**Fixed-wing mapping drone, electric, with its ground stand**

**Who and why**
- For survey companies that fly their own aircraft daily and repair them in their own workshops.
- They map quarries, fields and power lines from sites with no landing strip.

**What it must do**
- Carry 1.5 kg of cameras: two at once, looking straight down, each up to 113 × 65 × 35 mm with a lens 60 mm across and 37 mm long.
- Fly 3 hours on an average of 190 W, from the 18.5 V packs that operators already charge.
- Hold level flight from 75 to 115 km/h.
- Come down steeply into clearings too short for a glide, and touch down at 5 m/s or less without harm to cameras or battery.
- Make the same descent in an emergency, from any attitude and with the main battery dead.

**Limits**
- Take-off mass 8.5 kg, and 0.4 kg more for the stand.
- Span up to 2.5 m. Taken apart, no piece over 950 × 600 mm.
- Gusts of 4 g.
- Light rain, dust and wet grass.

**Must work with**
- The operator's elastic catapult: two 8 mm pins, 330 mm apart, push the aircraft forward at up to 15 g.

**In the field**
- One person rigs it without tools.
- The stand holds the ready aircraft on a 15° slope.
- Damaged sections can be changed singly.

**Volume and maker**
- 150 a year.
- The maker is a light-aircraft shop with machining, sheet metal, welding, cutting, routing, plastics forming, printing, painting and electronics assembly. Outside suppliers do castings, mouldings, forgings and extrusions. There is no laminating room.

## Design

Positions are x from the centreline, y aft from the nose and z up from the root chord, in mm.

**1. Which loads count**
My estimate of the pieces comes to 9.8 kg, not 8.5, so I size for 9.8. It includes 0.86 kg of cameras; the full 1.5 kg makes it 10.4 kg, and these loads about 7% higher.
- Gust: the wing outside the body carries 81% of the lift, so each side takes 4 × 96 N / 2 × 0.81 = 155 N. At 0.405 m from the root that is 63 N m.
- Launch: 9.8 × 9.81 × 15 / 2 = 721 N on each catapult pin.
- Landing: the body stops and the wings whip on. I expect this, not the gust, to size the wing joints.

**2. No tail**
A tail about 2.5 mean chords (0.8 m) behind the balance point would make the body some 1.15 m long. That breaks the 950 mm limit, or adds another joint with its own leads. A flying wing avoids both. It needs a reflexed section, 11% thick, and washout that grows from 1.5° at the fin to 4° at the tip. With 0.71 m² it needs a lift coefficient of 0.51 at 75 km/h. The battery sits in the nose, to bring the balance to y 348. The cameras sit at y 330, so a change of payload hardly moves it.

**3. Down by parachute, on its back**
A skid landing needs a glide path, and the lenses end only 4 mm inside the belly. So the aircraft hangs by its belly and lands on its cover. A 2.2 m canopy (3.8 m², drag coefficient about 2.0) gives 4.5 m/s. A pad of expanded polypropylene under the crown should stop that in 33 mm: 4.5² / (2 × 0.033) = 307 m/s², or 31 g on average. It bears on two capped bulkheads and the battery. The fins rise only to z 53, against 86 for the cover, so the pad meets the ground first.

**4. A hatch that opens in any attitude**
Gravity alone won't empty a belly bay upside down. Two springs push an ejector plate with 27 N, falling to 5 N over 42 mm. It pushes the hatch open and the pack into the airstream.
- The latch carries about 16 N. Turning it takes 16 × 0.4 × 0.023 = 0.15 N m. The micro servo gives 0.35 peak and 0.12 rated, and the move lasts under 0.2 s.
- Supercapacitors feed this servo and the processor if the battery dies. They first need about two minutes' charge. Until then the autopilot locks the motor before launch and keeps the safety switch's lamp dark. The catapult can throw the aircraft even so, so launch only with the lamp lit.
- The bridle hangs on a lever, 6 mm from its pivot, and a bolt holds the lever's tail at 40 mm. An opening shock estimated at 1,100 N thus puts 165 N on the bolt, and the cheeks beside it take that, not the servo. On the ground the second servo turns the bolt and lets the canopy go.

**5. Two breaks in each wing**
A break at the root only would leave a piece 940 × 658 mm, which is too deep. A second break at the fin gives an inner panel of 542 × 513 and a tip of 506 × 428 with its rods. The inner panels slide on a 20 × 1 main joiner and a 12 × 1 front one, 100 mm apart. Two 10 × 2 rods carry each tip and trap the fin. Stretched rubber rings hold these joints together, so no tools are needed.

**6. Bending in tubes, shape in foam**
A laminated skin would be lighter, but we can't lay one. I rout the wings from rigid PVC foam and put the bending into 7075-T6 tubes. Plywood ribs tie the spars to the joiner sleeves.

| 4 g gust | Stress |
|---|---|
| Main joiner, taking the whole 63 N m (270 mm³) | 233 MPa |
| Spar where the sleeve ends, 36 N m (270 mm³) | 133 MPa |
| Tip rods, 9.9 N m on two (171 mm³) | 58 MPa |

Yield is 503 MPa. For landing I estimate 370 MPa in the main joiner and 295 in the tip rods, or 450 if a fin digs in. Those figures need a drop test.

**7. Thin shells on a slotted frame**
Moulding tools 650 mm long make no sense for 150 sets, so cover and hull are formed sheet, 1.2 mm thick, over 3 mm plywood frames. The cover is polycarbonate, because it is pushed in at every landing; the hull is ABS. In the body, each joiner sleeve lies against a bulkhead. At launch the battery presses aft with 3.1 × 9.81 × 15 = 456 N, so its rear stop leans on the front sleeve. The catapult pushes two 4 mm aluminium lugs, each held to a body rib by three M4 screws and adhesive.

**8. A propeller out of the way**
An open blade reaches 185 mm from the shaft and would hit the ground before the cover does. I put the motor at the tail and let the two blades fold aft. The motor's rated 0.6 N m at 9,500 rpm is about 600 W, roughly three times cruise power. Each blade pulls with 0.013 × 995² × 0.084 = 1,080 N on an M3 bolt in double shear, or 107 MPa on the thread's stress area.

**9. Elevons**
At 115 km/h and full throw an elevon needs about 625 Pa × 0.027 m² × 0.077 m × 0.3 = 0.39 N m. The servo's 21 mm arm drives a horn 31 mm from the hinge, which gives 0.5 N m rated and 1.1 peak. Aramid tape forms the hinge. The servos lie in pockets in the underside.

**10. Leads and boards**
Battery leads run to a power board, then to a 70 A controller limited to 50 A. Separate fused converters feed radios, servos and cameras. Wing leads pass the root ribs loosely and plug by hand into panels under the cover. The elevon, latch and release leads have three wires each, so with plain three-pole sockets they could be swapped at the autopilot. Their four shrouded sockets have four poles instead, at a 2.5 mm pitch that no other socket there has. Each lacks a different pin, and its plug's hole there is stopped, so it takes only its own plug. The survey antenna lies in the right wing's top, away from the motor leads, and its receiver logs each shutter pulse.

**11. Stand**
Two bent tube frames cross and carry the hull in two slings. Foam sleeves on the bars hold the tail while the battery is out. Aircraft and stand then balance at about y 445, some 550 above the ground. Rear feet at y 550 would let them tip at 11°. At y 610 they hold to atan(165 / 550), or about 16.5°, for 13 g more tube.

**Making, at 150 sets a year**
- Cover, hull, hatch: vacuum-formed, then trimmed on the router. Their shapes have no undercut.
- Frames and ribs: laser-cut plywood, with tabs in slots 0.2 mm wider. Firewall and horns: laser-cut phenolic laminate.
- Wings, elevons, cradle, pad: routed foam. Wing pockets open straight up or down.
- Joiners, sleeves, spars: sawn tube, anodised.
- Catches, servo trays, tub and other small fittings: sintered nylon, with no tooling.
- Propeller hub: milled and turned 7075-T6.
- Lugs, latch and release parts: laser-cut 7075-T6. Fins and servo lids: laser-cut PP and ABS. Stand: bent tube.
- Bought: motor, blades, servos, controller, battery, radios, cameras, canopy, rings, straps, connectors and standard fasteners.

**Assembly and service**
1. Slot the frame together with both parachute servos, motor, ejector and tub, then bond it into the hull.
2. Fit the boards and harness.
3. Bond ribs, spars and sleeves into the wings; hinge the elevons.
4. Pack the canopy, latch the hatch and fit the propeller.
5. In the field: joiners, both inner panels, plugs, then fins and tips, rings, cameras, battery, cover.
6. A panel, tip, fin or blade comes off singly. The motor's screws are reached with an angled key in the 70 mm ahead of the firewall.

**Check against the brief**

| Target | Verdict |
|---|---|
| Mass 8.5 kg, stand 0.4 kg | Missed: about 9.8 kg, or 10.4 with 1.5 kg of cameras, the price of solid foam and aluminium; the stand comes to about 0.41 kg |
| 3 h at 190 W | Missed: about 220 W, so 592 Wh / 220 W = 2.7 h to an empty pack; with 1.5 kg of cameras about 235 W, so 2.5 h. The pack is 18.5 V; ask whether the operators' own fit its 180 × 160 × 54 mm space |
| Two cameras, 1.5 kg | Both fit; 1.5 kg to be tested, as the pair fitted weighs 0.86 kg |
| 75 to 115 km/h | To be tested; trim estimated within the 25° of elevon |
| Touchdown 5 m/s, no harm | To be tested; 4.5 m/s calculated, 4.7 with 1.5 kg of cameras |
| Any attitude, dead battery | To be tested; the supercapacitors first need about two minutes' charge |
| Span 2.5 m | Met: 2.22 m |
| Pieces 950 × 600 mm | Met: the longest is the body, 846 × 386 with blades folded |
| 4 g gust | Tubes hold, at 233 MPa or less, about 250 with 1.5 kg of cameras; bonds to be tested |
| Catapult, 15 g | Lugs 330 mm apart, with 10 mm notches; their bond to be tested, and the joiners' bending as the wings lag at 15 g to be worked out |
| Rain, dust, wet grass | To be tested |
| Rigging without tools | Met for tools: rings, straps, plugs and snap catches work by hand; one person alone to be tested, with both panels on before a tip |
| Stand on 15° | To be tested for sliding in the slings; it tips at about 16.5°, both ready to fly and with the battery out |
| Sections changed singly | Met for cover, panels with elevons, tips, fins and blades; hull and frames are bonded and change as one body |

Other weak spots: the stand tips over if one complete wing goes on before the other side's panel. The hatch's free corner sags about 3 mm under the springs. The autopilot's other sockets with equal pole counts can be swapped, and only the pre-flight test shows it; the cameras get 8 V and the modem 5 V, so electrical harm isn't ruled out. The right wing's two coax plugs are alike, so the modem can end up on the survey antenna.

**To do next**

The model that follows has none of this yet. Items 1, 3 and 4 and the buyer's answer to item 2 hold up its release.
1. Spread the stand's feet across until it stays up on 15° with only one wing on. Work out the spread, with room between the legs for the opening hatch; it adds to the 0.41 kg, so find what lighter tube brings the stand back to 0.4.
2. Work out what lighter foam and bought carbon tubes save of the 1.9 kg too much, and whether cruise then needs no more than 592 / 3 = 197 W, less a landing reserve. If they fall short, would the buyer take a heavier aircraft or a shorter flight?
3. Key the autopilot's remaining sockets apart, give the survey antenna a coax plug of another series, and stiffen the hatch or latch its free corner too.
4. Work out the joiners' bending in a 15 g launch, and ask the buyer for the size of the operators' packs.

design.py (build123d, millimetres) builds the pieces and their assembly, and ends with product, the parts list, where each made piece names the folder of its shop programs. Its other words: bodies: what moves as one, the first standing still; joins: how the copies of a body hold; joints: a tree, each at 0 in the pose drawn; after: joints that move first; holds_by: the pair that keeps a setting, or hand, or load; stops: copies that meet at the end of a range; loops: pins that close a linkage; followers: pushed along until they touch; springs: their two ends; cables: drawn only; order: each copy with the way it comes from, and how far; show: about six seconds of the product at work; comes_out: pulls right out; yearly: how many are made in a year; spec: the ratings, loads, sizes and flows of such a product; drives: what moves each axis; tools: tool points with their payload; balances: it walks, flies, swims or balances. Part 1 of 4:

FILE: design.py
"""Electric flying-wing mapping drone on its folding stand.

The airframe's sizes run x across the span (left wing at +x), y aft from the nose, z up from the root chord.
"""
import functools
import math
from bisect import bisect

from build123d import *


HEIGHT = 560  # root chord above the ground, on the stand
HANDS = (1, -1)  # left, right
PLY, SLOT_PLAY, GLUE = 3, 0.2, 0.1

# Wing: a reflexed section; stations are (x, leading y, trailing y, leading z, trailing z)
THICK, EDGE = 0.11, 2
REFLEX, REFLEX_AT, TIP_WASHOUT = 0.16, 0.6, 4  # they trim the aircraft at cruise with the elevons level
ROOT_X, FIN_X, FIN_T = 170, 684, 3
ROOT = (ROOT_X, 162, 569, 0, 0)
BREAK = (FIN_X, 390, 704, -9, -1)
PANEL_X = (ROOT_X + PLY, FIN_X - FIN_T / 2 - PLY)
TIP_X = FIN_X + FIN_T / 2 + PLY
TIP_PLAN = [(TIP_X, 392, 705), (745, 420, 722), (832, 468, 749), (918, 528, 775), (1005, 600, 801), (1050, 648, 814), (1080, 694, 820), (1098, 731, 817), (1107, 760, 808), (1110, 778, 796)]
FIN_CREST = [(505, 17), (696, 53), (713, 53), (719, 42), (719, -6)]
FIN_KEEL = [(738, -50), (749, -105), (736, -133), (690, -144), (600, -131), (505, -98), (435, -54)]

JOINER_WALL, SLEEVE_WALL, SLEEVE_OVER = 1, 0.9, 2
JOINER_Z, ROD_Z = 0, -5
MAIN_JOINER = (380, 20, 780)  # y, diameter, length over the domed ends
FRONT_JOINER = (280, 12, 620)
ROD_Y, ROD_D, ROD_WALL, ROD_L = (476, 570), 10, 2, 160  # they bear the whip of the tips on landing
END_PLAY, DRILL_POINT = 0.2, math.radians(59)

SPAR = ((ROOT_X, 405), (FIN_X - FIN_T / 2, 456), -2, 20)  # from, to, z, diameter
TIP_SPAR = ((FIN_X + FIN_T / 2, 503), (875, 611), -6, 16)
RIB_T = 8
SLEEVE_RIB, ROD_RIB, TIP_RIB = (371, [(363, 442, 15.5)]), (606, [(433, 500, 12.5), (433, 581, 5)]), (752, [(490, 582, 7.5), (463, 582, 4.5)])  # x, and (front, rear, top) of each step

# The wing's leads pass loosely through the root, and are plugged by hand into a panel in the body
DUCT_W, DUCT_Z, SHALLOW_Z = 6, -6, -15  # cable channels in the underside; the tape that closes them is left out
LEAD_Y, LEAD_WINDOW = 434, (24, 14)
PLUG_X, PLUG_END, PLUG_TOP, PLUG_TENON = 136, 449, 8, 12
PLUG_Y, PLUG_Z, PLUG_W, PLUG_H, PLUG_L = 410, -3, 17, 8, 12
AERIAL_PORT, GNSS_PORT, COAX_D = (441, PLUG_Z), (429, PLUG_Z), 5.8  # y and z of the coax plugs
GNSS_AT, GNSS_D, GNSS_Z, GNSS_H = (424, 366), 45, 11, 10
AERIAL_AT, AERIAL_D, AERIAL_LEAN, AERIAL_TURN = (578, 548), 5, 58, 42
WICK_AT, WICK_D, WICK_RUN, WICK_L, WICK_TURN, WICK_R = (680, -12), 1.6, 20, 52, 23, 2.4
WICK_NECK, WICK_WRAP = 60, 190  # bends of the open eye that is screwed to the fin

# Elevons; the linkage is laid out along the hinge (X), aft (Y) and up (Z) from the horn's place on it
HINGE = ((290, 533), (637, 604))
HINGE_Z, HINGE_GAP, END_GAP, BEVEL, CUT_R = 6.65, 1.5, 2.5, 30, 3.2
HINGE_SWEEP = math.atan2(HINGE[1][1] - HINGE[0][1], HINGE[1][0] - HINGE[0][0])
TAPE_L, TAPE_W, TAPE_T, TAPE_SLOPE = 340, 20, 0.3, 6
THROW = 25
HORN_PIN, HORN_FOOT, HORN_TOP, HORN_T = (4, -31), (16, 42), -10, 2
SERVO_AXIS, ARM_L, ARM_T = (-66, -18), 21, 2
SERVO_SIDE, SERVO_T, SERVO_NECK, SERVO_OFF = 30, 10, 5, 8
SERVO_LUGS = [(-20, 19.5), (-20, -19.5)]
LUG_T = 1.5
TRAY_X, TRAY_L, TRAY_W, TRAY_R, TRAY_WALL, TRAY_RIM, LID_T = -17, 56, 56, 4, 1.5, -5.2, 1
TRAY_SCREWS = [(TRAY_X + i * (TRAY_L / 2 - TRAY_R), j * (TRAY_W / 2 - TRAY_R)) for i in (-1, 1) for j in (-1, 1)]
CLEVIS_L, CLEVIS_GAP, CLEVIS_W, PUSHROD_L = 16, 2.4, 6, 50
PILOT = 1.7  # for 2.2 tapping screws

# Retainers: O-rings, stretched by 40 percent between two buttons, pull with 20 N
POST_D, POST_PLUG, NECK_D, NECK_L, HEAD_D, HEAD_T, CORD = 14, 8, 6, 4.4, 11, 1.6, 2.65
ROOT_POST, ROOT_PITCH = (200, 307, 20), 35
FIN_POST, FIN_PITCH = (640, 490, 16.5), 58
GROOVE_W, GROOVE_END = 16, 225
TAB_W, TAB_T, TAB_SEAM, TAB_CLOSE, TAB_RISE, TAB_L = 6, 0.8, 8, (35, 2), (-30, 3), 40  # bends are (angle, radius)

# Cover catches: nylon springs with opposed barbs, each let go by a finger through the belly; y is the edge that a barb lies under
CATCH_Y, CATCH_W, CATCH_T, CATCH_TAIL, CATCH_PLAY, BARB = (58, 570), 16, 4, 11, 0.3, 2.5
CATCH_PAD, KEEPER_L, KEEPER_TENON, FINGER_SLOT, FINGER_OFF = (24, 30, 2.5), 20, 14, (26, 34), 6
LIP_HALF, LIP_H, LIP_T, LIP_GAP = 152, 7, 2.4, 0.4  # it backs the seam of the nose
MAGNET_AT, MAGNET_D, MAGNET_T, MAGNET_PROUD = (157, 270, 24), 12, 3, 0.2  # they hold the cover's sides down
SEAT_W, BRACKET_T, BRACKET_TENON = 16, 6, (10, 3)

# The aircraft lands on its back, on a pad in the cover that bears on two capped bulkheads and the battery
BULKHEAD_TOP, CAP, CAP_TENONS = 34, (180, 16), (-60, 60)
PAD_Z, PAD_BAR, PAD_SPINE, PAD_Y, PAD_R = 37.5, 30, 48, 140, 8

# Body: the inside of the shells, by x. Plan: (x, leading y, trailing y)
WALL, CUFF_GAP, CUFF_BLEND, TAIL_Y = 1.2, 0.7, (148, 174), 645
DROOP, DROOP_Y = 20, 160
BODY_PLAN = [(0, 1, 664), (20, 5, 653), (40, 15, 635), (60, 31, 620), (80, 52, 608), (100, 77, 599), (120, 104, 591), (140, 128, 585), (160, 149, 579), (176, 160, 576), (200, 161, 576)]
WAIST_Y, HIP_Y, NECK_RUN = 430, 520, 35
# (x, y of the crest, and heights at the crest, the waist, the hip, the neck and the trailing edge)
DOME = [(0, 265, 85, 72, 54, 29, 26), (20, 265, 84.7, 71.5, 53, 30, 23), (40, 265, 83.7, 70, 50, 28, 11), (60, 265, 81.8, 68, 47, 23, 5), (80, 265, 78.6, 64, 43, 20, 4),
        (100, 268, 74, 59, 37, 16, 3), (120, 272, 68, 51, 28, 12, 3), (140, 278, 58, 40, 19, 9, 2), (160, 285, 40, 25, 12, 7, 2), (200, 290, 28, 19, 9, 6, 2)]
BELLY_Z = 51
BELLY = [(0, 205, BELLY_Z, BELLY_Z, 43, 27, 26), (20, 205, BELLY_Z, BELLY_Z, 43, 28, 23), (40, 205, BELLY_Z, BELLY_Z, 42, 26, 11), (60, 205, BELLY_Z, BELLY_Z, 40, 21, 5), (80, 205, BELLY_Z, BELLY_Z, 36, 18, 4),
         (100, 220, 49, 47, 30, 14, 3), (120, 240, 43, 39, 23, 11, 3), (140, 260, 34, 29, 16, 9, 2), (160, 280, 24, 19, 11, 7, 2), (200, 290, 19, 15, 9, 6, 2)]
CUFF_EDGE = [(180, 150), (187, 195), (193, 270), (191, 380), (185, 585)]
SHELL_STATIONS = range(-200, 201, 8)

# Frames; y is the front face of each
FRONT_Y, MAIN_Y, REAR_Y, FIREWALL_Y, FIREWALL_T = 287, 391, 540, 613, 4
FLOOR_Z, FLOOR_HALF, DECK_Z, DECK_Y, BAY_X, RAIL_X, REAR_HALF, FIREWALL_HALF = -21, 150, 24, 428, 90, 27, 130, 38
FLOOR_TOP, DECK_TOP = FLOOR_Z + PLY, DECK_Z + PLY
TENON = 24
FLOOR_TENONS, CRADLE_TENONS, STOP_TENONS = (-115, -40, 40, 115), (-70, 0, 70), (-35, 35)
RIB_TENON, WALL_TENON, RAIL_TENON, DECK_TENONS = (3, 20), (0, 20), (0, 16), (448, 505)  # middle, width; for the deck, two middles
KEEL_X, KEEL_Y, KEEL_TENONS, GUSSET_L, STOP_TOP = 52, 40, (170, 255), 20, 14
WIRE_WINDOW, CAMERA_WINDOW = (130, 21, 40, 14), (25, 20, 22, 12)  # x, z, width, height
LUG_X, LUG_BOLTS, LUG_PLATE_T, LUG_Y, LUG_Z = 163, ((314, -4), (335, -4), (356, -4)), 4, (326, 352), -40
SWITCH_AT, SWITCH_D, SWITCH_NECK, SWITCH_HOLE = (-105, 160), 7, 6, 22  # the button lies deep behind a finger hole in the belly, ahead of the stand's legs
INLETS, INLET_Y, INLET_L, INLET_W = (108, 120, 132), 424, 36, 6
PITOT_X, PITOT_Z, PITOT_Y, PITOT_D, PITOT_POST_Y = -140, -6.5, (90, 186), 4, 172

# Equipment
BATTERY = (160, 180, 54)
BATTERY_END, BATTERY_PLAY = FRONT_JOINER[0] - (FRONT_JOINER[1] + SLEEVE_OVER) / 2 - GLUE - PLY, 2  # the rear stop leans on the front sleeve
STOPS_Y = (BATTERY_END - BATTERY[1] - BATTERY_PLAY - PLY, BATTERY_END)
BATTERY_STRAPS, STRAP_W, STRAP_T = (130, 230), 20, 1.2
CAMERA, CAMERA_Y, CAMERA_Z, CAMERA_R, LENS_X, LENS_OFF, LENS_D, LENS_L = (113, 65, 35), 330, -11, 6, 50, 12.5, 60, 37
CRADLE, LENS_HOLE, CAMERA_STRAP_X = (256, 74, 30), 64, 94
UNIT_T, UNIT_H, UNIT_Y, ESC_L, RECEIVER_L, MODEM_L = 14, 34, (426, 486), 70, 55, 50
BOARD_T, SPACER_L, DAMPER_L, DAMPER_TAP = 1.6, 10, 13, 4
MOTOR_PLUG_X, MOTOR_PLUG_W, MOTOR_PLUG_H, MOTOR_WINDOW_X, MOTOR_VENT, TIE_W, TIE_T = 62, 21, 9, 101.5, 18, 3.6, 1
POWER_AT, POWER_BOARD, POWER_HOLES = (118, 220), (60, 96), (50, 86)
POWER_SOCKET, SOCKET_PITCH, SOCKET_HOLE, SOCKET_TAB, SOCKET_SLOT, SOCKET_BODY = (0, -28), 10.9, 3.8, (9.45, -9.4), (0.6, 1.4), (21, 27.2, 11)  # Amass XT90PW-M
SOCKET_MOUTH = -24.6
POWER_PORTS = {"esc plus": (-9, -7), "esc minus": (9, -7), "autopilot": (7, 42)}
PILOT_AT, PILOT_BOARD, PILOT_HOLES = (0, 468), (90, 76), (80, 66)
INLET_PEG, INLET_PEG_D = (-4.68, 3.86), 3  # Molex Micro-Fit 3.0, from the middle of its mouth
PILOT_PORTS = {"power": (45, -14), "left servo": (45, 7), "esc": (45, 18), "right servo": (-45, 17), "receiver": (-45, -12), "modem": (-45, 2),
               "camera": (25, -38), "second camera": (-17, -38), "latch": (-30, -38), "release": (-4, -38), "switch": (-26, 38), "airspeed": (-24, -2)}

# Parachute
HATCH_W, HATCH_Y, HATCH_T, HATCH_R, HATCH_GAP, HATCH_SWING = 168, (420, 538), 4.3, 2.2, 1.5, 186.3
LEAF_W, LEAF_L, LEAF_T, LEAF_TOP, KNUCKLE_R, KNUCKLE_W, HATCH_PIN = 50, 18, 2.2, 4, 3.4, 28, 2
PACK_W, PACK_Y, PACK_TOP, PACK_R, PACK_DRAFT, PACK_DROP = 162, (428, 530), 10, 15, 3, 90  # width and ends at the belly
PACK_MID = sum(PACK_Y) / 2
TUB_PLAY, TUB_WALL, TUB_TOP, TUB_PADS = 0.25, 1.2, 20, (456, 506)
EJECTOR_T, EJECTOR_RIM, EJECTOR_LUG, EJECTOR_LIFT, EJECTOR_STROKE = 1.5, 8, 10, 1, 42
SPRING_X, SPRING_D, SPRING_WIRE, SPRING_COILS, SPRING_FREE, SPRING_L = 62, 12, 0.9, 16, 80, 27.5  # together they push with 27 N, and with 5 at the end
SPRING_Z = PACK_TOP + EJECTOR_T
SPIGOT_D, SPIGOT_L, CUP_D, CUP_BORE, CUP_FLANGE = 9.4, 24, 15.4, 13, (21, 2)
MICRO_CASE, MICRO_EARS, MICRO_EAR_T, MICRO_UP, MICRO_MID, MICRO_SCREWS = (23, 12, 23), 34, 2.5, 6.8, -5.3, (-19.8, 9.2)
MICRO_COLLAR, MICRO_TIP, SPLINE_D, SPLINE_ROOT, SPLINE_TEETH, SPLINE_L, SPLINE_PLAY = 10.8, 14.2, 4.8, 4.2, 15, 3, 0.03
SERVO_Y, SHELF_W, SHELF_L, SHELF_TENON, SHELF_FLOAT = 406, 44, 24, 8, 0.7
SHELF_TENONS = [MICRO_MID + h * (SHELF_W - SHELF_TENON) / 2 for h in HANDS]
LATCH_X, LATCH_L, LATCH_W, LATCH_SKEW, LATCH_TURN = -29, 27, 10, 35, 105  # shut, the arm points inward, and bears near the middle of the hatch
STRIKER, STRIKER_Y = (34, 12, 1), 428  # it keeps the arm clear of the hull
STRIKER_Z = -BELLY_Z - WALL - 2 * GLUE - STRIKER[2]
LATCH_Z, RELEASE_Z, RELEASE_TURN = STRIKER_Z + MICRO_TIP - SPLINE_L, -32.5, 30
MICRO_SERVOS = [(LATCH_X, LATCH_Z, 1), (0, RELEASE_Z, -1)]  # x, height of the ears, and way along x: their outputs lie side by side
BOLT_R, BOLT_W, BOLT_T, BOLT_ARC, BOLT_PLAY = 24, 3.5, 3, (-17, 40), 0.3
BOLT_Z = RELEASE_Z - MICRO_TIP

# The bridle's eye hangs on the release lever at the balance point, so that the aircraft comes down level, on its back
BALANCE_Y, BRIDLE_D, EYE_GAP, CHAFE_R, BELLY_SLOT = 348, 3, 4.6, 5, 6
LEVER_ARM, LEVER_L, LEVER_H, LEVER_T, LEVER_FLAT, LEVER_BOSS, LEVER_PLAY, LEVER_LIFT, LEVER_SWING = 6, 42, 7, 4, 10, 9, 0.2, 1.5, 96
LEVER_Y = BALANCE_Y - LEVER_ARM
THUMB_W, THUMB_END, THUMB_Z = 22, 374, -43  # hull and cheeks are cut back, so that a finger presses the lever home
LEVER_Z = BOLT_Z + BOLT_T + LEVER_H / 2
CHEEK_X, CHEEK_T, CHEEK_Z, CHEEK_TENON, RELEASE_PIN, RELEASE_PIN_L = LEVER_T / 2 + LEVER_PLAY, 4, -50.5, (-27, 6), 3, 12
RELEASE_PINS = [(LEVER_Y, LEVER_Z), (LEVER_Y + LEVER_FLAT + 3, LEVER_Z + (LEVER_H + RELEASE_PIN + GLUE) / 2)]  # pivot; upper stop, which lets the tail lift 1 mm off the bolt

# Drive; lengths run aft from the motor's flange
MOTOR_Y, MOTOR_D, MOTOR_L, MOTOR_PCD, SHAFT_D, SHAFT_END = FIREWALL_Y + FIREWALL_T, 43, 50, 25, 5, 66
MOTOR_BEARINGS = (1, 38)
COLLET, CONE_D, CONE_L, COLLET_D, COLLET_BORE, COLLET_SLIT, THREAD_FROM = (51, 76), 11, 6, 8, 16, (0.8, 13), 66
COLLET_GRIP = SHAFT_D - 0.02  # the cone draws the jaws onto the shaft
DRIVER, DRIVER_D, CONE_FROM = (52.5, 58), 26, 51.5
YOKE, YOKE_H, PIVOT_X, ROOT_W, EYE_R, PIVOT_D, FOLD = (58, 68), 14, 19, 8, 4.5, 3, 90
PIVOT_Y = MOTOR_Y + sum(YOKE) / 2
SPINNER_D, SPINNER_L, SPINNER_NECK, SPINNER_TAP, SPINNER_DRILL, TOMMY = 14, 21, 7, 10, 11.6, (16, 3)
# (from the pivot, forward of it, chord, thickness, pitch angle)
BLADE = [(2.5, 0, 7.6, 7.4, 0), (8, 2.5, 7.7, 7.4, 10), (14, 6.5, 9.5, 6.4, 28), (22, 9.5, 15, 4.8, 40), (34, 10, 22, 3.6, 35), (50, 10, 27, 3.1, 28), (70, 10, 29, 2.8, 22),
         (92, 10, 27, 2.5, 18), (114, 10, 23, 2.1, 15), (134, 10, 18, 1.7, 13), (150, 10, 13, 1.4, 12), (160, 10, 8, 1.1, 11), (166, 10, 3, 0.8, 11)]

# Stand
TUBE_D, TUBE_WALL, TUBE_BEND, STAND_LEAN, STAND_Y, STAND_L, STAND_SHIFT, STAND_HOLE = 14, 1, 42, 34, 395, 430, 14.8, 4.2  # the rear feet stand far enough aft for a slope of 15° with the battery out
BAR_X, BAR_Z = 184, -29  # the hull's cuffs lie on the slings' loops, and keep the stand from closing
LEG_L = (HEIGHT + BAR_Z - TUBE_D / 2) / math.cos(math.radians(STAND_LEAN))
LEG_PIVOT = BAR_X / math.sin(math.radians(STAND_LEAN))
SLINGS_Y, SLING_W, SLING_FLAT, SLING_R = (248, 392), 15, 80, 110
LOOP_CLOSE, SLING_SEAM = (30, 10), 35  # angle and radius; length that is sewn back
REST_Y, REST_D, REST_L = 478, 27, 20  # foam sleeves on the bars carry the tail while the battery is out

BASE = (Align.CENTER, Align.CENTER, Align.MIN)
HUNG = (Align.CENTER, Align.CENTER, Align.MAX)


# ---------------------------------------------------------------- lines of the airframe

def fair(rows, at):
    """The row between the given ones, on curves that pass through them and never overshoot."""
    k = min(max(bisect([r[0] for r in rows], at) - 1, 0), len(rows) - 2)
    step = rows[k + 1][0] - rows[k][0]
    t = (at - rows[k][0]) / step

    def slope(i, c):
        p, q = ((rows[j + 1][c] - rows[j][c]) / (rows[j + 1][0] - rows[j][0]) for j in (max(i - 1, 0), min(i, len(rows) - 2)))
        return 2 * p * q / (p + q) if p * q > 0 else 0

    return [(1 + 2 * t) * (1 - t) ** 2 * rows[k][c] + t * t * (3 - 2 * t) * rows[k + 1][c] + step * t * (1 - t) * ((1 - t) * slope(k, c) - t * slope(k + 1, c))
            for c in range(1, len(rows[0]))]


def spread(first, last, count):
    return [first + (last - first) * k / (count - 1) for k in range(count)]


def quarter(run, length):
    """Height of a quarter ellipse of that length, from 0 to 1."""
    return math.sqrt(max(1 - (1 - min(run / length, 1)) ** 2, 0))


def foil_z(u, side, chord):
    """Height of the upper (1) or lower (-1) surface at the fraction u of the chord: NACA thickness on a reflexed camber line."""
    half = 5 * THICK * (0.2969 * math.sqrt(u) - 0.126 * u - 0.3516 * u**2 + 0.2843 * u**3 - 0.1036 * u**4)
    return chord * (REFLEX * u * (1 - u) * (REFLEX_AT - u) + side * half) + side * EDGE / 2 * math.sqrt(u)


def station(x):
    return tuple(a + (b - a) * (x - ROOT_X) / (FIN_X - ROOT_X) for a, b in zip(ROOT, BREAK))


def tip_station(x, lead, trail):
    """The washout grows along the tip, about its level trailing edge."""
    inner = math.degrees(math.atan2(BREAK[4] - BREAK[3], BREAK[2] - BREAK[1]))
    washout = inner + (TIP_WASHOUT - inner) * (x - TIP_X) / (TIP_PLAN[-1][0] - TIP_X)
    return x, lead, trail, BREAK[4] - (trail - lead) * math.tan(math.radians(washout)), BREAK[4]


def wing_z(x, y, side):
    _, lead, trail, lead_z, trail_z = station(x) if x < TIP_X else tip_station(x, *fair(TIP_PLAN, x))
    u = min(max((y - lead) / (trail - lead), 0), 1)
    return lead_z + u * (trail_z - lead_z) + foil_z(u, side, trail - lead)


def foil_points(x, lead, trail, lead_z, trail_z):
    """From the trailing edge along the underside, round the nose and back along the top."""
    places = [(math.copysign(1, k), 1 - math.cos(k * math.pi / 32)) for k in range(-16, 17)]
    return [Vector(x, lead + u * (trail - lead), lead_z + u * (trail_z - lead_z) + foil_z(u, side, trail - lead)) for side, u in places]


def curve(points):
    return Edge.make_spline([Vector(p) for p in points], parameters=list(range(len(points))))


def foil(points):
    return Wire([curve(points), Edge.make_line(points[-1], points[0])])


@functools.cache
def panel_skin():
    return Solid.make_loft([foil(foil_points(*station(x))) for x in PANEL_X], ruled=True)


@functools.cache
def tip_skin():
    run = [0]
    for a, b in zip(TIP_PLAN, TIP_PLAN[1:]):
        run.append(run[-1] + math.dist(a[:2], b[:2]))
    rows = [fair([(s, *row) for s, row in zip(run, TIP_PLAN)], s) for s in spread(0, run[-1], 25)]
    return Solid.make_loft([foil(foil_points(*tip_station(*row))) for row in rows])


def across(rows, x):
    return fair([(-rows[1][0], *rows[1][1:]), *rows], abs(x))


def rim_z(y):
    """The seam between cover and hull droops toward the nose."""
    return -DROOP * max(1 - y / DROOP_Y, 0)


def shell_z(x, y, side):
    """Inside of the cover (1) or hull (-1): the pod, which blends into a cuff round the wing's root."""
    lead, trail = across(BODY_PLAN, x)
    crest_y, crest, waist, hip, neck, edge = across(DOME if side > 0 else BELLY, x)
    y = min(max(y, lead), trail)
    roof = fair([(0, crest), (crest_y, crest), (WAIST_Y, waist), (HIP_Y, hip), (trail - NECK_RUN, neck), (trail, edge)], y)[0]
    rim = side * rim_z(lead)
    pod = rim + (roof - rim) * quarter(y - lead, crest_y - lead)
    cuff = side * foil_z((y - lead) / (trail - lead), side, trail - lead) + CUFF_GAP * quarter(y - lead, 10)
    t = min(max((abs(x) - CUFF_BLEND[0]) / (CUFF_BLEND[1] - CUFF_BLEND[0]), 0), 1)
    return side * (pod + (cuff - pod) * t * t * (3 - 2 * t)) * quarter(trail - y, 2 + 0.7 * edge)


def shell_point(x, turn, side):
    lead, trail = across(BODY_PLAN, x)
    y = lead + (trail - lead) * (1 - math.cos(turn)) / 2
    z = shell_z(x, y, side)
    return Vector(x, y, z if 0 <= turn <= math.pi else 2 * shell_z(x, lead if turn < 0 else trail, side) - z)


def shell_curve(x, side, out=0):
    """A lengthwise section of the shell, so far outside its inner face."""
    points = []
    for turn in spread(0, math.pi, 41):
        along = shell_point(x, turn + 0.01, side) - shell_point(x, turn - 0.01, side)
        normal = (shell_point(x + 2, turn, side) - shell_point(x - 2, turn, side)).cross(along).normalized() * side
        points.append(shell_point(x, turn, side) + Vector(0, normal.Y, normal.Z) * (out / (1 - normal.X**2)))
    for end in (0, -1):
        points[end] = Vector(x, points[end].Y, rim_z(points[end].Y))
    return curve(points)


@functools.cache
def shell_skin(side, wall=WALL):
    sections = []
    for x in SHELL_STATIONS:
        inner, outer = shell_curve(x, side, WALL - wall), shell_curve(x, side, WALL)
        sections.append(Wire([outer, Edge.make_line(outer @ 1, inner @ 1), inner, Edge.make_line(inner @ 0, outer @ 0)]))
    return Solid.make_loft(sections)


def lining(side, x, y, dx=0, dy=0, gap=2 * GLUE):
    """Height of a frame's edge that lies in the shell, for a frame dx or dy thick."""
    return side * (min(side * shell_z(x, y, side), side * shell_z(x + dx, y + dy, side)) - gap)


def nose_y(x, z):
    """Where the inside of the nose has that height."""
    near, far = across(BODY_PLAN, x)[0], FRONT_Y
    side = 1 if z > rim_z(near) else -1
    while far - near > 0.01:
        mid = (near + far) / 2
        near, far = (near, mid) if side * shell_z(x, mid, side) > side * z else (mid, far)
    return far


def link(hand, at=(0, 0, 0), x_dir=(1, 0, 0), z_dir=(0, 0, 1)):
    """A plane given in the linkage's sizes, on the left (1) or right (-1) wing."""
    cos, sin = math.cos(HINGE_SWEEP), math.sin(HINGE_SWEEP)
    turned = lambda v: Vector(hand * (v[0] * cos - v[1] * sin), v[0] * sin + v[1] * cos, v[2])
    horn = Vector(hand * (HINGE[0][0] + HINGE[1][0]) / 2, (HINGE[0][1] + HINGE[1][1]) / 2, HINGE_Z)
    return Plane(horn + turned(at), turned(x_dir), turned(z_dir))


def tray_point(x, y, z):
    return (x, SERVO_AXIS[0] - SERVO_OFF + y, SERVO_AXIS[1] + z)


def hinge_y(x, aft=0):
    return HINGE[0][1] + (x - HINGE[0][0]) * math.tan(HINGE_SWEEP) + aft / math.cos(HINGE_SWEEP)


def channel(points, width, mode=Mode.ADD):
    """Adds to the sketch a groove with round ends through the points."""
    for a, b in zip(points, points[1:]):
        with Locations(((a[0] + b[0]) / 2, (a[1] + b[1]) / 2)):
            SlotCenterToCenter(math.dist(a, b), width, rotation=math.degrees(math.atan2(b[1] - a[1], b[0] - a[0])), mode=mode)


def strip(start, path, thickness):
    """Side view of a band that starts along +x; its middle line runs through straights and (angle, radius) bends."""
    sides = []
    for offset_y in (thickness / 2, -thickness / 2):
        at, way, edges = Vector(start) + Vector(0, offset_y), Vector(1, 0), []
        for move in path:
            if isinstance(move, tuple):
                centre = at + way.rotate(Axis.Z, 90) * (math.copysign(move[1], move[0]) - offset_y)
                edges.append(Edge.make_three_point_arc(*(centre + (at - centre).rotate(Axis.Z, move[0] * f) for f in (0, 0.5, 1))))
                at, way = centre + (at - centre).rotate(Axis.Z, move[0]), way.rotate(Axis.Z, move[0])
            else:
                edges.append(Edge.make_line(at, at := at + way * move))
        sides.append((edges, at))
    ends = [Edge.make_line(sides[0][1], sides[1][1]), Edge.make_line(*(Vector(start) + Vector(0, s * thickness / 2) for s in (1, -1)))]
    return Face(Wire([*sides[0][0], *sides[1][0], *ends]))


def holes(places, d):
    with Locations(*places):
        Circle(d / 2, mode=Mode.SUBTRACT)


def windows(places, width, height, radius):
    with Locations(*places):
        RectangleRounded(width, height, radius, mode=Mode.SUBTRACT)


def mortises(places, width, height):
    with Locations(*places):
        Rectangle(width + SLOT_PLAY, height + SLOT_PLAY, mode=Mode.SUBTRACT)


def tenons(places, width, height):
    with Locations(*places):
        Rectangle(width, height)


def grid(at, pitch):
    return [(at[0] + i * pitch[0] / 2, at[1] + j * pitch[1] / 2) for i in (-1, 1) for j in (-1, 1)]



def shell_trim():
    with BuildSketch() as trim:
        with BuildLine():
            edge = Spline(*CUFF_EDGE)
            Polyline(edge @ 0, (220, CUFF_EDGE[0][1]), (220, CUFF_EDGE[-1][1]), edge @ 1)
        make_face()
        mirror(about=Plane.YZ)
        with Locations((0, TAIL_Y)):
            Rectangle(200, 50, align=(Align.CENTER, Align.MIN))
    return trim.sketch


def hatch_outline(gap=0):
    with BuildSketch() as outline:
        with Locations((0, sum(HATCH_Y) / 2)):
            RectangleRounded(HATCH_W - 2 * gap, HATCH_Y[1] - HATCH_Y[0] - 2 * gap, HATCH_R - gap)
    return outline.sketch


def large_openings():
    with BuildSketch() as openings:
        add(hatch_outline())
        with Locations(*[(h * LENS_X, CAMERA_Y) for h in HANDS]):
            Circle(LENS_HOLE / 2)
    return openings.sketch


def small_openings():
    with BuildSketch() as openings:
        channel([(LATCH_X - 4, SERVO_Y), (LATCH_X, SERVO_Y)], MICRO_CASE[1] + 1)
        channel([(0, BALANCE_Y), (0, THUMB_END + 4 - THUMB_W / 2)], THUMB_W)
        channel([(0, BALANCE_Y), (0, HATCH_Y[0] + BELLY_SLOT)], BELLY_SLOT)  # the lever swings out of it; the bridle lies in it
        with Locations((0, CATCH_Y[0] - FINGER_OFF), (0, CATCH_Y[1] + FINGER_OFF)):
            SlotOverall(*FINGER_SLOT[::-1], rotation=90)
        with Locations(SWITCH_AT):
            Circle(SWITCH_HOLE / 2)
        with Locations(*[(h * (LUG_X + LUG_PLATE_T / 2), sum(LUG_Y) / 2) for h in HANDS]):
            SlotCenterToCenter(LUG_Y[1] - LUG_Y[0], LUG_PLATE_T + 1, rotation=90)
        with Locations(*[(x, INLET_Y) for x in INLETS]):  # cooling air for the controller; it leaves round the motor
            SlotOverall(INLET_L, INLET_W, rotation=90)
    return openings.sketch


def make_cover():
    with BuildPart() as cover:
        add(shell_skin(1))
        extrude(shell_trim(), amount=120, both=True, mode=Mode.SUBTRACT)
    return cover.part


def make_hull():
    with BuildPart() as hull:
        add(shell_skin(-1))
        extrude(shell_trim(), amount=120, both=True, mode=Mode.SUBTRACT)
        extrude(large_openings(), amount=120, both=True, mode=Mode.SUBTRACT)
        extrude(small_openings(), amount=120, both=True, mode=Mode.SUBTRACT)
        with Locations((PITOT_X, sum(PITOT_Y) / 2, PITOT_Z - PITOT_D / 2 - 0.2)):
            Box(PITOT_D + 0.4, 50, 10, align=BASE, mode=Mode.SUBTRACT)
    return hull.part


def make_hatch():
    with BuildPart() as hatch:
        add(shell_skin(-1, HATCH_T))
        extrude(hatch_outline(HATCH_GAP), amount=-120, mode=Mode.INTERSECT)
    return hatch.part


def cover_catch(edge, way):
    """Hangs from the cover beside an edge at the floor's height, which is its origin; the barb points aft (1) or forward (-1)."""
    middle = -CATCH_T / 2
    under = lambda y: lining(1, 0, edge + way * y, dx=CATCH_PAD[0] / 2, gap=GLUE) - FLOOR_Z
    roof = [(y, under(y)) for y in spread(middle - CATCH_PAD[1] / 2, middle + CATCH_PAD[1] / 2, 3)]
    with BuildPart() as catch:
        with BuildSketch(Plane.YZ):
            Polygon(*[(y, z - CATCH_PAD[2]) for y, z in roof], *roof[::-1], align=None)
        extrude(amount=CATCH_PAD[0] / 2, both=True)
        with BuildSketch(Plane.YZ):
            Polygon((-CATCH_T, -CATCH_TAIL), (-1.5, -CATCH_TAIL), (BARB, -1.5), (BARB, -CATCH_PLAY), (0, -CATCH_PLAY),
                    *[(y, under(y) - down) for y, down in ((0, 9), (3, 2), (-CATCH_T - 3, 2), (-CATCH_T, 9))], align=None)
        extrude(amount=CATCH_W / 2, both=True)
    return catch.part


def make_front_catch():
    return cover_catch(CATCH_Y[0], -1)


def make_rear_catch():
    return cover_catch(CATCH_Y[1], 1)


def make_nose_lip():
    """Bonded in the hull, it stands up inside the cover, and turns the ram air and the rain."""
    sections = []
    for x in (x for x in SHELL_STATIONS if abs(x) <= LIP_HALF):
        rim = rim_z(across(BODY_PLAN, x)[0])
        front, rear = (curve([(x, nose_y(x, z) + aft, z) for z in spread(rim - LIP_H, rim + LIP_H, 9)]) for aft in (LIP_GAP, LIP_GAP + LIP_T))
        sections.append(Wire([front, Edge.make_line(front @ 1, rear @ 1), rear, Edge.make_line(rear @ 0, front @ 0)]))
    with BuildPart() as lip:
        add(Solid.make_loft(sections))
        split(bisect_by=Plane.XY.offset(FLOOR_TOP), keep=Keep.TOP)
        with Locations((PITOT_X, sum(PITOT_Y) / 2, PITOT_Z)):
            Cylinder(PITOT_D / 2 + 0.3, PITOT_Y[1] - PITOT_Y[0], rotation=(90, 0, 0), mode=Mode.SUBTRACT)
    return lip.part


def make_magnet_seat():
    """Its origin is where the two magnets meet; x points outboard."""
    x, y, z = MAGNET_AT
    with BuildPart() as seat:
        with BuildSketch(Plane.XZ):
            with BuildLine():
                roof = Spline(*[(run, lining(1, x + run, y - SEAT_W / 2, dy=SEAT_W, gap=GLUE) - z) for run in spread(-SEAT_W / 2, SEAT_W / 2, 5)])
                Polyline(roof @ 0, (-SEAT_W / 2, MAGNET_PROUD), (SEAT_W / 2, MAGNET_PROUD), roof @ 1)
            make_face()
        extrude(amount=SEAT_W / 2, both=True)
        Cylinder(MAGNET_D / 2 + GLUE, MAGNET_T, align=BASE, mode=Mode.SUBTRACT)
    return seat.part


def make_magnet_bracket():
    reach = ROOT_X - PLY - MAGNET_AT[0]
    with BuildPart() as bracket:
        with BuildSketch(Plane.XY.offset(-MAGNET_PROUD)):
            Circle(SEAT_W / 2)
            Rectangle(reach, SEAT_W, align=(Align.MIN, Align.CENTER))
        extrude(amount=-BRACKET_T)
        with Locations((reach + PLY / 2, 0, -BRACKET_T / 2)):
            Box(PLY, *BRACKET_TENON)
        Cylinder(MAGNET_D / 2 + GLUE, MAGNET_T, align=HUNG, mode=Mode.SUBTRACT)
    return bracket.part


def pad_plan():
    with BuildSketch() as plan:
        with Locations(*[(0, y + PLY / 2) for y in (FRONT_Y, MAIN_Y)]):
            Rectangle(CAP[0], PAD_BAR)
        with Locations((0, PAD_Y)):
            Rectangle(PAD_SPINE, MAIN_Y - PAD_Y, align=(Align.CENTER, Align.MIN))
        fillet(plan.vertices(), PAD_R)
    return plan.sketch


def make_landing_pad():
    """Expanded polypropylene, which crushes at 0.25 MPa and springs back: it stops a landing at 4.5 m/s in 33 mm, at about 30 g."""
    roofs = [shell_curve(x, 1, -GLUE) for x in SHELL_STATIONS if abs(x) < CAP[0] / 2 + 10]
    with BuildPart() as pad:
        extrude(Pos(0, 0, PAD_Z) * pad_plan(), amount=60)
        add(Solid.make_loft([Wire([roof, Edge.make_line(roof @ 1, roof @ 0)]) for roof in roofs]), mode=Mode.INTERSECT)
    return pad.part



def spar_way(spar):
    return (Vector(spar[1]) - Vector(spar[0])).normalized()


def spar_slant(spar):
    return spar_way(spar).get_angle(Vector(1, 0))


def sleeve_end(joiner):
    """Where its sleeve ends in the wing: the joiner's domed nose all but touches the drill's cone."""
    _, d, length = joiner
    return round((length - d) / 2 + d / 2 / math.sin(DRILL_POINT) - (d + SLEEVE_OVER + GLUE) / 2 / math.tan(DRILL_POINT) + END_PLAY, 1)


def sleeve_bores(part):
    """(mouth, way, diameter, depth) of the drilled seats of the sleeves and the spar in the left "panel" or "tip"; the panel's spar is drilled from both ends."""
    rod_depth, out = ROD_L / 2 + END_PLAY - FIN_T / 2 - PLY, Vector(1, 0, 0)
    spar = TIP_SPAR if part == "tip" else SPAR
    inner, outer, z, d = spar
    length, way = math.dist(inner, outer), spar_way(spar)
    if part == "tip":
        return [*[(Vector(TIP_X, y, ROD_Z), out, ROD_D + SLEEVE_OVER + GLUE, rod_depth) for y in ROD_Y], (Vector(*inner, z) - way * 2, way, d + GLUE, length + 2 + END_PLAY)]
    return [*[(Vector(PANEL_X[0], joiner[0], JOINER_Z), out, joiner[1] + SLEEVE_OVER + GLUE, sleeve_end(joiner) - PANEL_X[0]) for joiner in (MAIN_JOINER, FRONT_JOINER)],
            *[(Vector(PANEL_X[1], y, ROD_Z), -out, ROD_D + SLEEVE_OVER + GLUE, rod_depth) for y in ROD_Y],
            *[(Vector(*end, z), way * s, d + GLUE, length / 2 + 2) for end, s in ((inner, 1), (outer, -1))]]


def bore_sleeves(part):
    for mouth, way, d, depth in sleeve_bores(part):
        with Locations(Plane(mouth, z_dir=way)):
            add(turned([(0, 0), (d / 2, 0), (d / 2, depth), (0, depth + d / 2 / math.tan(DRILL_POINT))]), mode=Mode.SUBTRACT)


def rib_slots(*ribs):
    """(outline, floor z) of the slots that the inner ribs enter from below."""
    slots = []
    for x, steps in ribs:
        for front, rear, top in steps:
            with BuildSketch() as slot:
                channel([(x + RIB_T / 2, front), (x + RIB_T / 2, rear)], RIB_T + 2 * GLUE)
            slots.append((slot.sketch, top))
    return slots


def ducts():
    """Centre lines of the channels for the servo's lead and the aerial's, from the root outward."""
    tray = [tuple(link(1, tray_point(TRAY_X - TRAY_L / 2 + x, 0, 0)).origin)[:2] for x in (-30, 5)]
    return [[(PANEL_X[0] + 20, LEAD_Y - 3), (330, 462), *tray], [(PANEL_X[0] + 20, LEAD_Y + 8), (300, 500), (505, 556), AERIAL_AT]]


def underside_pockets(hand):
    """(outline, floor z) of what is routed into the left panel's underside."""
    with BuildSketch() as tray:
        with Locations(tuple(link(1, tray_point(TRAY_X, 0, 0)).origin)[:2]):
            RectangleRounded(TRAY_L + 2 * GLUE, TRAY_W + 2 * GLUE, TRAY_R + GLUE, rotation=math.degrees(HINGE_SWEEP))
    with BuildSketch() as slack:
        with Locations((PANEL_X[0] + 9, LEAD_Y + 1)):
            RectangleRounded(30, LEAD_WINDOW[0] + 2, 4)
    with BuildSketch() as cables:
        for line in ducts():
            channel(line, DUCT_W + 0.2)
    with BuildSketch() as antenna:  # it passes under the spar
        channel([GNSS_AT, ducts()[0][2]], DUCT_W + 0.2)
    return [(tray.sketch, HINGE_Z + SERVO_AXIS[1] + SERVO_T / 2 + TRAY_WALL), (slack.sketch, PLUG_Z + LEAD_WINDOW[1] / 2), (cables.sketch, DUCT_Z)] + [(antenna.sketch, SHALLOW_Z)] * (hand < 0)


def disc(at, d):
    with BuildSketch() as seat:
        with Locations(at[:2]):
            Circle(d / 2)
    return seat.sketch


def post_seat(x):
    return disc((x, FIN_POST[1]), POST_D + 2 * GLUE), FIN_POST[2] - POST_PLUG


def top_pockets(hand):
    with BuildSketch() as groove:
        channel([(PANEL_X[0] - 1, ROOT_POST[1]), (GROOVE_END - GROOVE_W / 2, ROOT_POST[1])], GROOVE_W)
    pockets = [(groove.sketch, ROOT_POST[2]), (disc(ROOT_POST, POST_D + 2 * GLUE), ROOT_POST[2] - POST_PLUG), post_seat(FIN_POST[0])]
    return pockets + [(disc(GNSS_AT, GNSS_D + 2 * GLUE), GNSS_Z)] * (hand < 0)


def through_holes(hand):
    return [(AERIAL_AT, AERIAL_D + GLUE)] + [(GNSS_AT, 5)] * (hand < 0)


def elevon_outline(gap):
    """Plan of the elevon (gap 0), or of its cut-out in the panel (gap 1)."""
    inner, outer = HINGE[0][0] + (0.5 - gap) * END_GAP, HINGE[1][0] - (0.5 - gap) * END_GAP
    aft = (0.5 - gap) * HINGE_GAP
    with BuildSketch() as outline:
        Polygon((inner, hinge_y(inner, aft)), (outer, hinge_y(outer, aft)), (outer, station(outer)[2] + 12), (inner, station(inner)[2] + 12), align=None)
        if gap:
            fillet([v for v in outline.vertices() if v.Y < hinge_y(v.X) + 1], CUT_R)
    return outline.sketch


def panel(hand):
    with BuildPart() as core:
        add(panel_skin())
        extrude(elevon_outline(1), amount=40, both=True, mode=Mode.SUBTRACT)
        for pockets, way in ((rib_slots(SLEEVE_RIB, ROD_RIB) + underside_pockets(hand), -1), (top_pockets(hand), 1)):
            for outline, floor in pockets:
                extrude(Pos(0, 0, floor) * outline, amount=40, dir=(0, 0, way), mode=Mode.SUBTRACT)
        for at, d in through_holes(hand):
            extrude(disc(at, d), amount=40, both=True, mode=Mode.SUBTRACT)
        bore_sleeves("panel")
        if hand < 0:
            mirror(about=Plane.YZ, mode=Mode.REPLACE)
    return core.part


def tip(hand):
    with BuildPart() as core:
        add(tip_skin())
        for pockets, way in (([post_seat(FIN_POST[0] + FIN_PITCH)], 1), (rib_slots(TIP_RIB), -1)):
            for outline, floor in pockets:
                extrude(Pos(0, 0, floor) * outline, amount=40, dir=(0, 0, way), mode=Mode.SUBTRACT)
        bore_sleeves("tip")
        if hand < 0:
            mirror(about=Plane.YZ, mode=Mode.REPLACE)
    return core.part


def bevel_plane():
    """The elevon's front face falls back from the hinge; the plane's normal points into the foam."""
    return link(1, (0, HINGE_GAP / 2, 0), z_dir=(0, math.cos(math.radians(BEVEL)), math.sin(math.radians(BEVEL))))


def horn_slot():
    with BuildSketch() as slot:
        channel([tuple(link(1, (0, y, 0)).origin)[:2] for y in HORN_FOOT], HORN_T + 2 * GLUE)
    return slot.sketch, HINGE_Z + HORN_TOP


def elevon(hand):
    with BuildPart() as core:
        add(panel_skin())
        extrude(Pos(0, 0, -40) * elevon_outline(0), amount=80, dir=(0, 0, 1), mode=Mode.INTERSECT)
        split(bisect_by=bevel_plane(), keep=Keep.TOP)
        outline, floor = horn_slot()
        extrude(Pos(0, 0, floor) * outline, amount=20, dir=(0, 0, -1), mode=Mode.SUBTRACT)
        if hand < 0:
            mirror(about=Plane.YZ, mode=Mode.REPLACE)
    return core.part


def make_left_panel():
    return panel(1)


def make_right_panel():
    return panel(-1)


def make_left_tip():
    return tip(1)


def make_right_tip():
    return tip(-1)


def make_left_elevon():
    return elevon(1)


def make_right_elevon():
    return elevon(-1)


def rib_outline(x):
    add(Face(foil([(p.Y, p.Z) for p in foil_points(*station(x))])))


def root_holes():
    """What passes from the body into the wing, through both ribs."""
    for y, d, _ in (MAIN_JOINER, FRONT_JOINER):
        holes([(y, JOINER_Z)], d + SLEEVE_OVER + 2 * GLUE)
    windows([(LEAD_Y, PLUG_Z)], *LEAD_WINDOW, 3)
    with Locations(ROOT_POST[1:]):
        Rectangle(GROOVE_W, 20, align=(Align.CENTER, Align.MIN), mode=Mode.SUBTRACT)


def spar_hole(spar, x, thickness=PLY):
    """Oblong, for a tube that crosses the rib at a slant; x is the rib's inboard face."""
    inner, _, z, d = spar
    slant = math.radians(spar_slant(spar))
    with Locations((inner[1] + (x + thickness / 2 - inner[0]) * math.tan(slant), z)):
        SlotOverall(d / math.cos(slant) + thickness * math.tan(slant) + 2 * GLUE, d + 2 * GLUE, mode=Mode.SUBTRACT)


def rod_holes():
    holes([(y, ROD_Z) for y in ROD_Y], ROD_D + SLEEVE_OVER + 2 * GLUE)


def make_root_rib():
    with BuildPart() as rib:
        with BuildSketch():
            rib_outline(PANEL_X[0])
            root_holes()
            spar_hole(SPAR, ROOT_X)
            holes(LUG_BOLTS, 9)
        extrude(amount=PLY)
    return rib.part


def make_joint_rib():
    """One pattern serves both sides of the fin."""
    with BuildPart() as rib:
        with BuildSketch():
            rib_outline(FIN_X)
            rod_holes()
            spar_hole(SPAR, PANEL_X[1])
            spar_hole(TIP_SPAR, TIP_X - PLY)
        extrude(amount=PLY)
    return rib.part


def inner_rib(rib):
    """The outline that fills a slot, flush with the underside."""
    x, steps = rib
    first, last, _ = steps[-1]
    with BuildSketch() as outline:
        for front, rear, top in steps:
            with Locations((front, top)):
                Rectangle(rear - front, 50, align=(Align.MIN, Align.MAX))
        with BuildLine():
            edge = Spline(*[(y, max(wing_z(x, y, -1), wing_z(x + RIB_T, y, -1)) + GLUE) for y in spread(first - 1, last + 1, 7)])
            Polyline(edge @ 0, (first - 1, -60), (last + 1, -60), edge @ 1)
        make_face(mode=Mode.SUBTRACT)
    return outline.sketch

def make_sleeve_rib():
    with BuildPart() as rib:
        with BuildSketch():
            add(inner_rib(SLEEVE_RIB))
            spar_hole(SPAR, SLEEVE_RIB[0], RIB_T)
            holes([(MAIN_JOINER[0], JOINER_Z)], MAIN_JOINER[1] + SLEEVE_OVER + 2 * GLUE)
        extrude(amount=RIB_T)
    return rib.part


def rod_rib(outline, spar):
    with BuildPart() as rib:
        with BuildSketch():
            add(inner_rib(outline))
            spar_hole(spar, outline[0], RIB_T)
            rod_holes()
        extrude(amount=RIB_T)
    return rib.part


def make_rod_rib():
    return rod_rib(ROD_RIB, SPAR)


def make_tip_rib():
    return rod_rib(TIP_RIB, TIP_SPAR)


def spar_tube(spar, through):
    """Where it ends in a rib's face, it is cut at the rib's slant."""
    length, d, slant = math.dist(*spar[:2]), spar[3], spar_slant(spar)
    with BuildPart() as part:
        with Locations((0, 0, -d)):
            add(tube(d, JOINER_WALL, length + d * (1 + through)))
        split(bisect_by=Plane.XY.rotated((0, -slant, 0)), keep=Keep.TOP)
        if through:
            split(bisect_by=Plane((0, 0, length), z_dir=Plane.XY.rotated((0, -slant, 0)).z_dir), keep=Keep.BOTTOM)
    return part.part


def make_spar():
    return spar_tube(SPAR, True)


def make_tip_spar():
    return spar_tube(TIP_SPAR, False)


def make_fin():
    nose = [(p.Y, p.Z) for p in foil_points(*BREAK)[16:25]]
    with BuildPart() as fin:
        with BuildSketch():
            with BuildLine():
                add(curve(nose))
                Line(nose[-1], FIN_CREST[0])
                FilletPolyline(*FIN_CREST, radius=10)
                Spline(FIN_CREST[-1], *FIN_KEEL, nose[0])
            make_face()
            holes([(y, ROD_Z) for y in ROD_Y], ROD_D + SLOT_PLAY)
            holes([WICK_AT], 3.2)
        extrude(amount=FIN_T)
    return fin.part


def make_wick():
    """Its eye lies round the x axis."""
    stem = 2 * WICK_R * math.sin(math.radians(WICK_NECK))
    with BuildPart() as wick:
        with BuildLine(Plane.YZ) as eye:
            CenterArc((0, 0), WICK_R, 90 - WICK_NECK, WICK_WRAP)
            CenterArc((stem, WICK_R), WICK_R, -90, -WICK_NECK)
        with BuildLine() as whip:
            FilletPolyline((0, stem), (0, WICK_RUN), Vector(0, WICK_RUN) + Vector(0, WICK_L).rotate(Axis.Z, WICK_TURN), radius=WICK_R)
        path = Wire([*eye.edges(), *whip.edges()])
        with BuildSketch(Plane(path @ 0, z_dir=path % 0)):
            Circle(WICK_D / 2)
        sweep(path=path)
    return wick.part


def tube(d, wall, length):
    with BuildPart() as part:
        with BuildSketch():
            Circle(d / 2)
            Circle(d / 2 - wall, mode=Mode.SUBTRACT)
        extrude(amount=length)
    return part.part


def make_main_joiner():
    return tube(MAIN_JOINER[1], JOINER_WALL, MAIN_JOINER[2] - MAIN_JOINER[1])


def make_front_joiner():
    return tube(FRONT_JOINER[1], JOINER_WALL, FRONT_JOINER[2] - FRONT_JOINER[1])


def make_tip_rod():
    return tube(ROD_D, ROD_WALL, ROD_L - ROD_D / 2)


def make_main_body_sleeve():
    return tube(MAIN_JOINER[1] + SLEEVE_OVER, SLEEVE_WALL, 2 * ROOT_X)


def make_front_body_sleeve():
    return tube(FRONT_JOINER[1] + SLEEVE_OVER, SLEEVE_WALL, 2 * ROOT_X)


def make_main_wing_sleeve():
    return tube(MAIN_JOINER[1] + SLEEVE_OVER, SLEEVE_WALL, sleeve_end(MAIN_JOINER) - ROOT_X)


def make_front_wing_sleeve():
    return tube(FRONT_JOINER[1] + SLEEVE_OVER, SLEEVE_WALL, sleeve_end(FRONT_JOINER) - ROOT_X)


def make_rod_sleeve():
    return tube(ROD_D + SLEEVE_OVER, SLEEVE_WALL, (ROD_L - FIN_T) / 2 + END_PLAY)


def make_post():
    with BuildPart() as post:
        Cylinder(POST_D / 2, POST_PLUG, align=HUNG)
        chamfer(post.edges().group_by(Axis.Z)[0], 0.6)
        Cylinder(NECK_D / 2, NECK_L, align=BASE)
        with Locations((0, 0, NECK_L)):
            Cone(HEAD_D / 2, HEAD_D / 2 - 0.8, HEAD_T, align=BASE)
        Hole(PILOT / 2)  # a screw cores the neck of each button that a tab is pulled over
    return post.part


def retainer(pitch):
    """As stretched: round the pull tab and the button at the origin, and round the second button."""
    with BuildPart() as ring:
        with BuildSketch(Plane.XY.offset(TAB_T)):
            for out, mode in ((CORD, Mode.ADD), (0, Mode.SUBTRACT)):
                half, end = NECK_D / 2 + out, -NECK_D / 2 - TAB_T - out
                with BuildLine():
                    sides = FilletPolyline((pitch, half), (end, half), (end, -half), (pitch, -half), radius=TAB_T + out)
                    ThreePointArc(sides @ 1, (pitch + half, 0), sides @ 0)
                make_face(mode=mode)
        extrude(amount=CORD)
        fillet(ring.edges().filter_by(Plane.XY), 0.48 * CORD)
    return ring.part


def loop_back(wrap, close, thickness):
    """Straight run that brings a band, turned round a radius, back onto itself."""
    angle = math.radians(close[0])
    return (wrap * (1 + math.cos(angle)) - close[1] * (1 - math.cos(angle)) - thickness - GLUE) / math.sin(angle)


def tab_path():
    """From the start of the seam round the retainer's cord, back onto the seam and up to the free end."""
    wrap, angle = (CORD + TAB_T) / 2, math.radians(TAB_CLOSE[0])
    back = loop_back(wrap, TAB_CLOSE, TAB_T)
    eye = (wrap + TAB_CLOSE[1]) * math.sin(angle) + back * math.cos(angle)
    return [TAB_SEAM + eye, (180 + TAB_CLOSE[0], wrap), back, (-TAB_CLOSE[0], TAB_CLOSE[1]), TAB_SEAM, TAB_RISE, TAB_L]


def make_pull_tab():
    with BuildPart() as tab:
        extrude(strip((0, TAB_T / 2), tab_path(), TAB_T), amount=TAB_W / 2, both=True)
    return tab.part


# ---------------------------------------------------------------- elevon drive

def make_hinge_tape():  # aramid cloth
    with BuildPart() as tape:
        Box(TAPE_L, TAPE_W, TAPE_T)
    return tape.part


def make_horn():
    with BuildPart() as horn:
        with BuildSketch():
            Polygon((HORN_FOOT[0], HORN_TOP), (HORN_FOOT[0], -22), (HORN_PIN[0], HORN_PIN[1] + 3), (HORN_PIN[0], HORN_PIN[1] - 3), (HORN_FOOT[0], HORN_PIN[1] - 1),
                    (HORN_FOOT[1], -17), (HORN_FOOT[1], HORN_TOP), align=None)
            with Locations(HORN_PIN):
                Circle(3)
            holes([HORN_PIN], 2.1)
        extrude(amount=HORN_T)
    return horn.part


def make_servo_tray():
    with BuildPart() as tray:
        with BuildSketch(Plane.XY.offset(SERVO_T / 2)):
            with Locations((TRAY_X, 0)):
                RectangleRounded(TRAY_L, TRAY_W, TRAY_R)
        extrude(amount=TRAY_WALL)
        with BuildSketch(Plane.XY.offset(TRAY_RIM)):
            with Locations((TRAY_X, 0)):
                RectangleRounded(TRAY_L, TRAY_W, TRAY_R)
                RectangleRounded(TRAY_L - 2 * TRAY_WALL, TRAY_W - 2 * TRAY_WALL, TRAY_R - TRAY_WALL, mode=Mode.SUBTRACT)
            with Locations(*TRAY_SCREWS):
                Circle(TRAY_R - 0.8)
            windows([(TRAY_X - TRAY_L / 2, 0)], 6, DUCT_W, 1)
        extrude(amount=SERVO_T / 2 - TRAY_RIM)
        with Locations(*[(x, y, LUG_T / 2) for x, y in SERVO_LUGS]):  # the bosses also locate the case
            Box(8, 2 * SERVO_LUGS[0][1] - SERVO_SIDE - 0.4, (SERVO_T - LUG_T) / 2, align=BASE)
        with BuildSketch():
            with Locations(*TRAY_SCREWS, *SERVO_LUGS):
                Circle(PILOT / 2)
        extrude(amount=SERVO_T, both=True, mode=Mode.SUBTRACT)
    return tray.part


def make_servo_lid():
    with BuildPart() as lid:
        with BuildSketch():
            with Locations((TRAY_X, 0)):
                RectangleRounded(TRAY_L - 0.4, TRAY_W - 0.4, TRAY_R - 0.2)
            holes(TRAY_SCREWS, 2.4)
            windows([(0, SERVO_OFF)], 7, 24, 2)
        extrude(amount=LID_T)
    return lid.part


def make_wing_servo_case():
    with BuildPart() as case:
        with Locations((-SERVO_NECK - SERVO_SIDE / 2, 0)):
            Box(SERVO_SIDE, SERVO_SIDE, SERVO_T)
        fillet(case.edges().filter_by(Axis.X), 1)
        with BuildSketch():
            channel(SERVO_LUGS, 7)
            holes(SERVO_LUGS, 2.4)
        extrude(amount=LUG_T / 2, both=True)
        with Locations(Plane((-SERVO_NECK, SERVO_OFF, 0), z_dir=(1, 0, 0))):
            Cylinder(2.55, 6, align=HUNG, mode=Mode.SUBTRACT)
    return case.part


def make_wing_servo_output():
    with BuildPart() as output:
        with BuildSketch(Plane.XY.offset(-ARM_T / 2)):
            Circle(4)
            channel([(0, 0), (ARM_L, 0)], 5.6)
            holes([(ARM_L, 0)], 2.1)
        extrude(amount=ARM_T)
        Cylinder(4, SERVO_NECK - 0.5, align=HUNG)
        Cylinder(2.5, SERVO_NECK + 5.5, align=HUNG)
        Cylinder(2.2, ARM_T / 2 + 1.5, align=BASE)
    return output.part


def make_clevis():
    """The pin's axis is z; the screw passes the upper cheek and threads into the lower."""
    with BuildPart() as clevis:
        with BuildSketch():
            channel([(0, 0), (5.5, 0)], 5)
        extrude(amount=CLEVIS_W / 2, both=True)
        with Locations(Plane((CLEVIS_L, 0, 0), z_dir=(1, 0, 0))):
            Cylinder(2.2, CLEVIS_L - 6, align=HUNG)
            Cylinder(1, 8.5, align=HUNG, mode=Mode.SUBTRACT)
        Box(14, 6, CLEVIS_GAP, mode=Mode.SUBTRACT)
        Cylinder(1, CLEVIS_W, mode=Mode.SUBTRACT)
        Cylinder(1.05, CLEVIS_W, align=BASE, mode=Mode.SUBTRACT)
    return clevis.part


# ---------------------------------------------------------------- frames of the body

def bulkhead_outline(y, half, thickness=PLY, top=None, bond=2 * GLUE):
    places = spread(-half, half, 2 * round(half / 7) + 1)
    upper, lower = [(x, lining(1, x, y, dy=thickness)) for x in places], [(x, lining(-1, x, y, dy=thickness, gap=bond)) for x in places]
    add(Face(Wire([curve(lower), Edge.make_line(lower[-1], upper[-1]), curve(upper), Edge.make_line(upper[0], lower[0])])))
    if top:
        with Locations((0, top)):
            Rectangle(3 * half, 100, align=(Align.CENTER, Align.MIN), mode=Mode.SUBTRACT)


def spar_bulkhead(y):
    bulkhead_outline(y, ROOT_X - PLY, top=BULKHEAD_TOP)
    tenons([(x, BULKHEAD_TOP + PLY / 2) for x in CAP_TENONS], TENON, PLY)
    tenons([(0, RIB_TENON[0])], 2 * ROOT_X, RIB_TENON[1])
    mortises([(x, FLOOR_Z + PLY / 2) for x in FLOOR_TENONS], TENON, PLY)
    mortises([(h * (CHEEK_X + CHEEK_T / 2), CHEEK_TENON[0]) for h in HANDS], CHEEK_T, CHEEK_TENON[1])
    windows([(h * WIRE_WINDOW[0], WIRE_WINDOW[1]) for h in HANDS], *WIRE_WINDOW[2:], 6)


def make_front_bulkhead():
    with BuildPart() as bulkhead:
        with BuildSketch():
            spar_bulkhead(FRONT_Y)
            mortises([(x, FLOOR_Z + PLY / 2) for x in CRADLE_TENONS], TENON, PLY)
            windows([(h * 52, 4) for h in HANDS], 64, 24, 11)
            windows([(h * 31, -37) for h in HANDS], 26, 10, 4)
        extrude(amount=PLY)
    return bulkhead.part


def make_main_bulkhead():
    with BuildPart() as bulkhead:
        with BuildSketch():
            spar_bulkhead(MAIN_Y)
            mortises([(h * (BAY_X + PLY / 2), WALL_TENON[0]) for h in HANDS], PLY, WALL_TENON[1])
            mortises([(x + way * at, shelf_z(z) + PLY / 2) for x, z, way in MICRO_SERVOS for at in SHELF_TENONS], SHELF_TENON, PLY + 2 * SHELF_FLOAT)
            mortises([(h * (PLUG_X + PLY / 2), PLUG_Z) for h in HANDS], PLY, PLUG_TENON)
            windows([((BOLT_R - 2) / 2, -BELLY_Z)], BOLT_R + 6, 2 * (BELLY_Z + BOLT_Z + BOLT_T + 1), 2)  # for the release bolt and the bridle
            windows([(h * CAMERA_WINDOW[0], CAMERA_WINDOW[1]) for h in HANDS], *CAMERA_WINDOW[2:], 5)
        extrude(amount=PLY)
    return bulkhead.part
